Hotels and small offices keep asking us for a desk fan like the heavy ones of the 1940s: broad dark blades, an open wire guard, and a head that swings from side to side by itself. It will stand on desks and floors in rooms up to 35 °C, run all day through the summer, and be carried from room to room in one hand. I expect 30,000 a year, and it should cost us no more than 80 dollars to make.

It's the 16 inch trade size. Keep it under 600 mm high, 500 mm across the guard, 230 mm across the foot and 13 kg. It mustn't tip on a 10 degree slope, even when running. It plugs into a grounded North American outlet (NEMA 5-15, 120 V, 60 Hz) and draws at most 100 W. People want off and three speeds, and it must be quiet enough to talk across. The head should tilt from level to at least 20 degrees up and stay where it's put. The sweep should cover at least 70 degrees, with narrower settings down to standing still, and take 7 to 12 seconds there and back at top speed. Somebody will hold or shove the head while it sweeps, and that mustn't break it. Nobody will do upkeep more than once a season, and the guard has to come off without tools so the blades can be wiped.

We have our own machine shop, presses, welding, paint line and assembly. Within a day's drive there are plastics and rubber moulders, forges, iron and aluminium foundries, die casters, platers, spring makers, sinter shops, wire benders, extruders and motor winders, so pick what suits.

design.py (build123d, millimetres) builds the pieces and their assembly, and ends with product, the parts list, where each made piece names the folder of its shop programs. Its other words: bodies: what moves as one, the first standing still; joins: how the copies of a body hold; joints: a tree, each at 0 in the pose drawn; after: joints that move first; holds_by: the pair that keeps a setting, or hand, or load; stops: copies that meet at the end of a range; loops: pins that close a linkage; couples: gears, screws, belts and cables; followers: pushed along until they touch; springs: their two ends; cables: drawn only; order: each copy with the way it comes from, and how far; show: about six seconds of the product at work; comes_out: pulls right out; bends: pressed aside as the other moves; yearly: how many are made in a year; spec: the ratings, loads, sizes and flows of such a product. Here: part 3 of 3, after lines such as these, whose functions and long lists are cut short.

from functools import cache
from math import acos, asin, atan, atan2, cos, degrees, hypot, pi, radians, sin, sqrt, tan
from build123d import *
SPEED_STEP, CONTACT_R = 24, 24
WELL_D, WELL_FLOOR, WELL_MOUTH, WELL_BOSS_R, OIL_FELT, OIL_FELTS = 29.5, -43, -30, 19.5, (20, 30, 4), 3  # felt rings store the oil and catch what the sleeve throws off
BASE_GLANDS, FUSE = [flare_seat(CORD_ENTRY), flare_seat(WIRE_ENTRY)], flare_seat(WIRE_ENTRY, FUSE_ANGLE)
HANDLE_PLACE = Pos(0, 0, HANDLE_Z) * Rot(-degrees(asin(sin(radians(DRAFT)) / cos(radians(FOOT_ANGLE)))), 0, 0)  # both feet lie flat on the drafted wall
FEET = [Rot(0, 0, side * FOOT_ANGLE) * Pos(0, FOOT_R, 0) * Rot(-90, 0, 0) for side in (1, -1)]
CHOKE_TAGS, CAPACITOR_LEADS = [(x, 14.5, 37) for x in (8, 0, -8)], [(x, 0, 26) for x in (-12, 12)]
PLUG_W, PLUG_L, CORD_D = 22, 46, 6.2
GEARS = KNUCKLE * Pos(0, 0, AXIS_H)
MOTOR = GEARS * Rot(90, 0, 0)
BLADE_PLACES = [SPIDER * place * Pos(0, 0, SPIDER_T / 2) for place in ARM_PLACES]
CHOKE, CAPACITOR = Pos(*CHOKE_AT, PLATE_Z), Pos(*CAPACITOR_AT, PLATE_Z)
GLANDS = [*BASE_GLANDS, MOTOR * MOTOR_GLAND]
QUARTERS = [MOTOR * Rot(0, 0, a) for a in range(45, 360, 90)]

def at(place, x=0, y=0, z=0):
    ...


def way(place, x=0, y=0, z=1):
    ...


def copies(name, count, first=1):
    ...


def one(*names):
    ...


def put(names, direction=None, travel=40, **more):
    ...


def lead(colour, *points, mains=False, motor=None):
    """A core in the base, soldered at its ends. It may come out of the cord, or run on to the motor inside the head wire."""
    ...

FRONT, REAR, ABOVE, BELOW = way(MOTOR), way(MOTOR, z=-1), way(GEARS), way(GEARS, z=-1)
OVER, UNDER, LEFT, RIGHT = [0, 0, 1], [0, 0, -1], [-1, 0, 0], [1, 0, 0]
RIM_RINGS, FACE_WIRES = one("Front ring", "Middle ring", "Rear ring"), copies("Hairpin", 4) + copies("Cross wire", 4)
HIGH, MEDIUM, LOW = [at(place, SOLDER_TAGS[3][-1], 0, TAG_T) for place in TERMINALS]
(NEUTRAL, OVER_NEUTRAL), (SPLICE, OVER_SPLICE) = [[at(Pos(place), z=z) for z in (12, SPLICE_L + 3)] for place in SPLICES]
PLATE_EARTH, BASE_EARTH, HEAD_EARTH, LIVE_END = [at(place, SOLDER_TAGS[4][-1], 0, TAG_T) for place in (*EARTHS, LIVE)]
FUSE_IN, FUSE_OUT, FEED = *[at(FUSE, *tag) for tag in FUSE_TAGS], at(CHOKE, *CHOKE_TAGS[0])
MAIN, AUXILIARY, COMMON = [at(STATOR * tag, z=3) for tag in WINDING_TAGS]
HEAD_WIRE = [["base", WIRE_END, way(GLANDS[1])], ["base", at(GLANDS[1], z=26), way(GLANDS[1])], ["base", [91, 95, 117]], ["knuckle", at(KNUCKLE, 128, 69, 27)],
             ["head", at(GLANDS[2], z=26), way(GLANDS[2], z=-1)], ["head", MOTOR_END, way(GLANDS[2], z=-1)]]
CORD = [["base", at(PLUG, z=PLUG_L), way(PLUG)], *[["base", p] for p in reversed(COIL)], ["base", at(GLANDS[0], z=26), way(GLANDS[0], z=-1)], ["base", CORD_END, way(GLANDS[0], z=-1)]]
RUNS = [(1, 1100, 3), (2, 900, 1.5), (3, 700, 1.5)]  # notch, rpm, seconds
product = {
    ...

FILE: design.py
    "cables": [
        {"d": CORD_D, "finish": "#2e2e2b rubber", "through": CORD},
        {"d": CORD_D, "finish": "black rubber", "through": HEAD_WIRE},
        lead("black", [15, 26, 51], [4, 11, 58], FUSE_IN, mains=True), lead("black", FUSE_OUT, [17, 6, 59], [29, 1, 45], [28, -1, 18], [22, -14, 13], LIVE_END),
        *[lead("black", end, [side * 18, -34 - k, 10], [side * (33 + k), -8, 12], [side * (31 + k), 2, 32], [side * (28 + k), 23, 39], [side * 14, 27, 45 + k], at(CHOKE, *tag))
          for end, tag, side, k in zip((HIGH, MEDIUM, LOW), CHOKE_TAGS, (1, -1, -1), (0, 0, 3))],
        lead("black", FEED, [10, 25, 55], motor=MAIN),
        lead("black", FEED, [2, 34, 44], [-10, 38, 40], at(CAPACITOR, *CAPACITOR_LEADS[0])),
        lead("red", at(CAPACITOR, *CAPACITOR_LEADS[1]), [15, 38, 37], [28, 30, 38], OVER_SPLICE, SPLICE),
        lead("red", SPLICE, OVER_SPLICE, [29, 22, 46], [18, 18, 60], motor=AUXILIARY),
        lead("white", [22, 27, 41], [36, 14, 39], OVER_NEUTRAL, NEUTRAL, mains=True), lead("white", NEUTRAL, OVER_NEUTRAL, [32, 12, 48], [18, 16, 60], motor=COMMON),
        lead("green", [11, 31, 47], [-14, 33, 42], [-29, 25, 31], [-33, 12, 19], BASE_EARTH, mains=True), lead("green", BASE_EARTH, [-49, 14, 15], PLATE_EARTH),
        lead("green", BASE_EARTH, [-35, 12, 27], [-29, 16, 47], [-12, 22, 56], [6, 20, 63], motor=HEAD_EARTH),
    ],
    "order": [
        {"group": "cage", "steps": [put(RIM_RINGS), *[put(f"{name}-{k + 1}", way(place, *out), 200) for name, out in (("Hairpin", (0, 0.8, 0.6)), ("Cross wire", (-0.8, 0, 0.6)))
                                                   for k, place in enumerate(QUARTERS)], put("Badge cup-1", FRONT), put("Badge-1", FRONT)]},  # painted, with the cup masked, before the badge goes in
        {"group": "struts", "steps": [put(copies("Strut", 3)), put("Inner ring-1", REAR)]},

        {"group": "blades", "steps": [put("Hub-1"), put("Spider-1", FRONT), *[step for k, place in enumerate(BLADE_PLACES) for step in
                                                                            (put(f"Blade-{k + 1}", way(place, 0.96, 0, 0.28), 120), put(copies("Rivet", 3, 3 * k + 1), way(place)))]]},
        # The four blades are matched by weight, and the riveted set is tracked and balanced on its pilot
        {"group": "rotor", "steps": [put("Rotor sleeve-1"), put("Rotor-1", REAR, 60)]},
        {"group": "shaft", "steps": [put("Hollow shaft-1"), put("Rod bush-1", REAR), put("Wick-1", BELOW)]},
        {"group": "rod", "steps": [put("Drive rod-1"), put("Worm-1", REAR, 60)]},
        {"group": "cluster", "steps": [put("Pinion-1"), put("Worm wheel-1", ABOVE)]},
        {"group": "clutch", "steps": [put("Crank shaft-1"), put("Crank wheel-1", ABOVE, 80), put(copies("Detent spring", 2, 2), ABOVE), put(copies("Detent ball", 2, 2), ABOVE),
                                      put("Clutch flange-1", ABOVE, 65), put("Set screw-2", FRONT), *[put(name, BELOW) for name in one("Detent spring", "Detent ball", "Sweep disc", "Disc pivot")]]},
        {"group": "gearbox", "steps": [
            put("Gear case-1"), put("Crank gear-1", FRONT, 60), put("@clutch", BELOW, 50), put("@cluster", path=[way(GEARS, -1.8, 0, 0), way(MOTOR, z=50)]), put("Spindle-1", ABOVE, 45),
            put("Set screw-1", FRONT), put("Oil plug-2", ABOVE)]},
        {"group": "neck", "steps": [put("Knuckle-1"), *[put(name, ABOVE) for name in ("Thrust washer-1", "Link-1", "Link screw-2")],
                                    put("Friction washer-1", LEFT), put("Friction washer-2", RIGHT)]},
        {"group": "head", "steps": [
            put("Housing-1"), put("Swivel pin-1", BELOW), put("Pin screw-1", LEFT), put("Cable gland-3", way(GLANDS[2])), put("Oil plug-1", ABOVE),
            *[put(name, FRONT, 80) for name in ("Large tag-3", "Lock washer-6", "Earth screw-2", *copies("Oil felt", OIL_FELTS))], put("@shaft", FRONT, 100),
            put(copies("Motor stud", 4), FRONT, 70), put(one("Stator", "Rear coils", "Front coils"), FRONT, 120), put("Fibre washer-1", FRONT, 110), put("@rotor", FRONT, 110),
            put("Fibre washer-2", FRONT), put("Snap ring-1", FRONT), put("End bell-1", FRONT, 70), put(copies("Acorn nut", 4), FRONT),
            put("Handle-1", ABOVE), *[put(f"Handle screw-{k + 1}", way(MOTOR * HANDLE_PLACE * foot)) for k, foot in enumerate(FEET)],
            put("@struts", FRONT, 60), put(copies("Strut washer", 3), FRONT), put(copies("Strut screw", 3), FRONT),
            put("Oil seal-1", FRONT), put("@blades", FRONT),
            put("@rod", REAR, 160), put("@gearbox", path=[way(MOTOR, -1.55, 0, 0), way(MOTOR, z=-70)]),
            put(copies("Dowel", 2), REAR, 70), put(copies("Case screw", 3), REAR, 70), put("Thrust screw-1", REAR), put("Thrust nut-1", REAR),
            put("@neck", BELOW, 45), put("Swivel screw-1", REAR), put("Swivel nut-1", REAR), put("Link screw-1", BELOW), put("@cage", FRONT, 80)]},
        {"group": "switch", "steps": [
            put("Switch block-1"), put(copies("Contact stud", 4), OVER), *[put(copies(name, count), UNDER) for name, count in (("Small tag", 3), ("Terminal washer", 3), ("Terminal nut", 4))],
            *[put(names, OVER) for names in ("Contact washer-1", "Wiper-1", copies("Detent ball", 2, 4), copies("Index spring", 2), *one("Speed lever", "Lever spring", "Lever pivot"))],
            *[put(name, UNDER) for name in ("Large tag-4", "Lock washer-7", "Pivot nut-1")]]},
        {"group": "plate", "steps": [put("Bottom plate-1"), put(copies("Plate stud", 4), UNDER), put(one("Choke", "Capacitor", "Large tag"), OVER),
                                     put(copies("Lock washer", 4), OVER), put(copies("Plate nut", 4), OVER)]},
        put("Base-1"), *[put(f"Cable gland-{k + 1}", way(GLANDS[k])) for k in range(2)], put("Fuse holder-1", way(FUSE)),
        put("@switch", path=[[-9, 19, 0], [0, 0, -60]]), put(copies("Switch screw", 2), UNDER), *[put(name, UNDER) for name in ("Large tag-2", "Lock washer-5", "Earth screw-1")],
        put(copies("Splice", 2), UNDER), put("@plate", UNDER, 60), put(copies("Plate screw", 3), UNDER), put("Felt ring-1", UNDER), put(one("Plug", "Plug pins"), OVER),
        put("Clamp pad-1", OVER), put("@head", FRONT, 260), put("Tilt screw-1", LEFT, 70), *[put(name, RIGHT) for name in one("Clamp sleeve", "Tilt washer", "Wing nut")],
    ],
    "show": [*[step for k, _, seconds in RUNS for step in
               ({"move": {"speed": -k * SPEED_STEP}, "seconds": 0.2},
                {"move": {"spin": sum(6 * rpm * time for _, rpm, time in RUNS[:k]), "clutch": 0, "sweep": 0}, "seconds": seconds, "steady": True})],
             {"move": {"speed": 0}, "seconds": 0.4}],
    "spec": {"volts": 120, "watts": 85, "size": [437, None, 524], "grams": 11400, "loads": [{"on": "Handle-1", "newtons": 112, "way": OVER}],
             "hot": {"Wick-1": 55}},  # the wick carries oil, and is as warm as the running motor
}
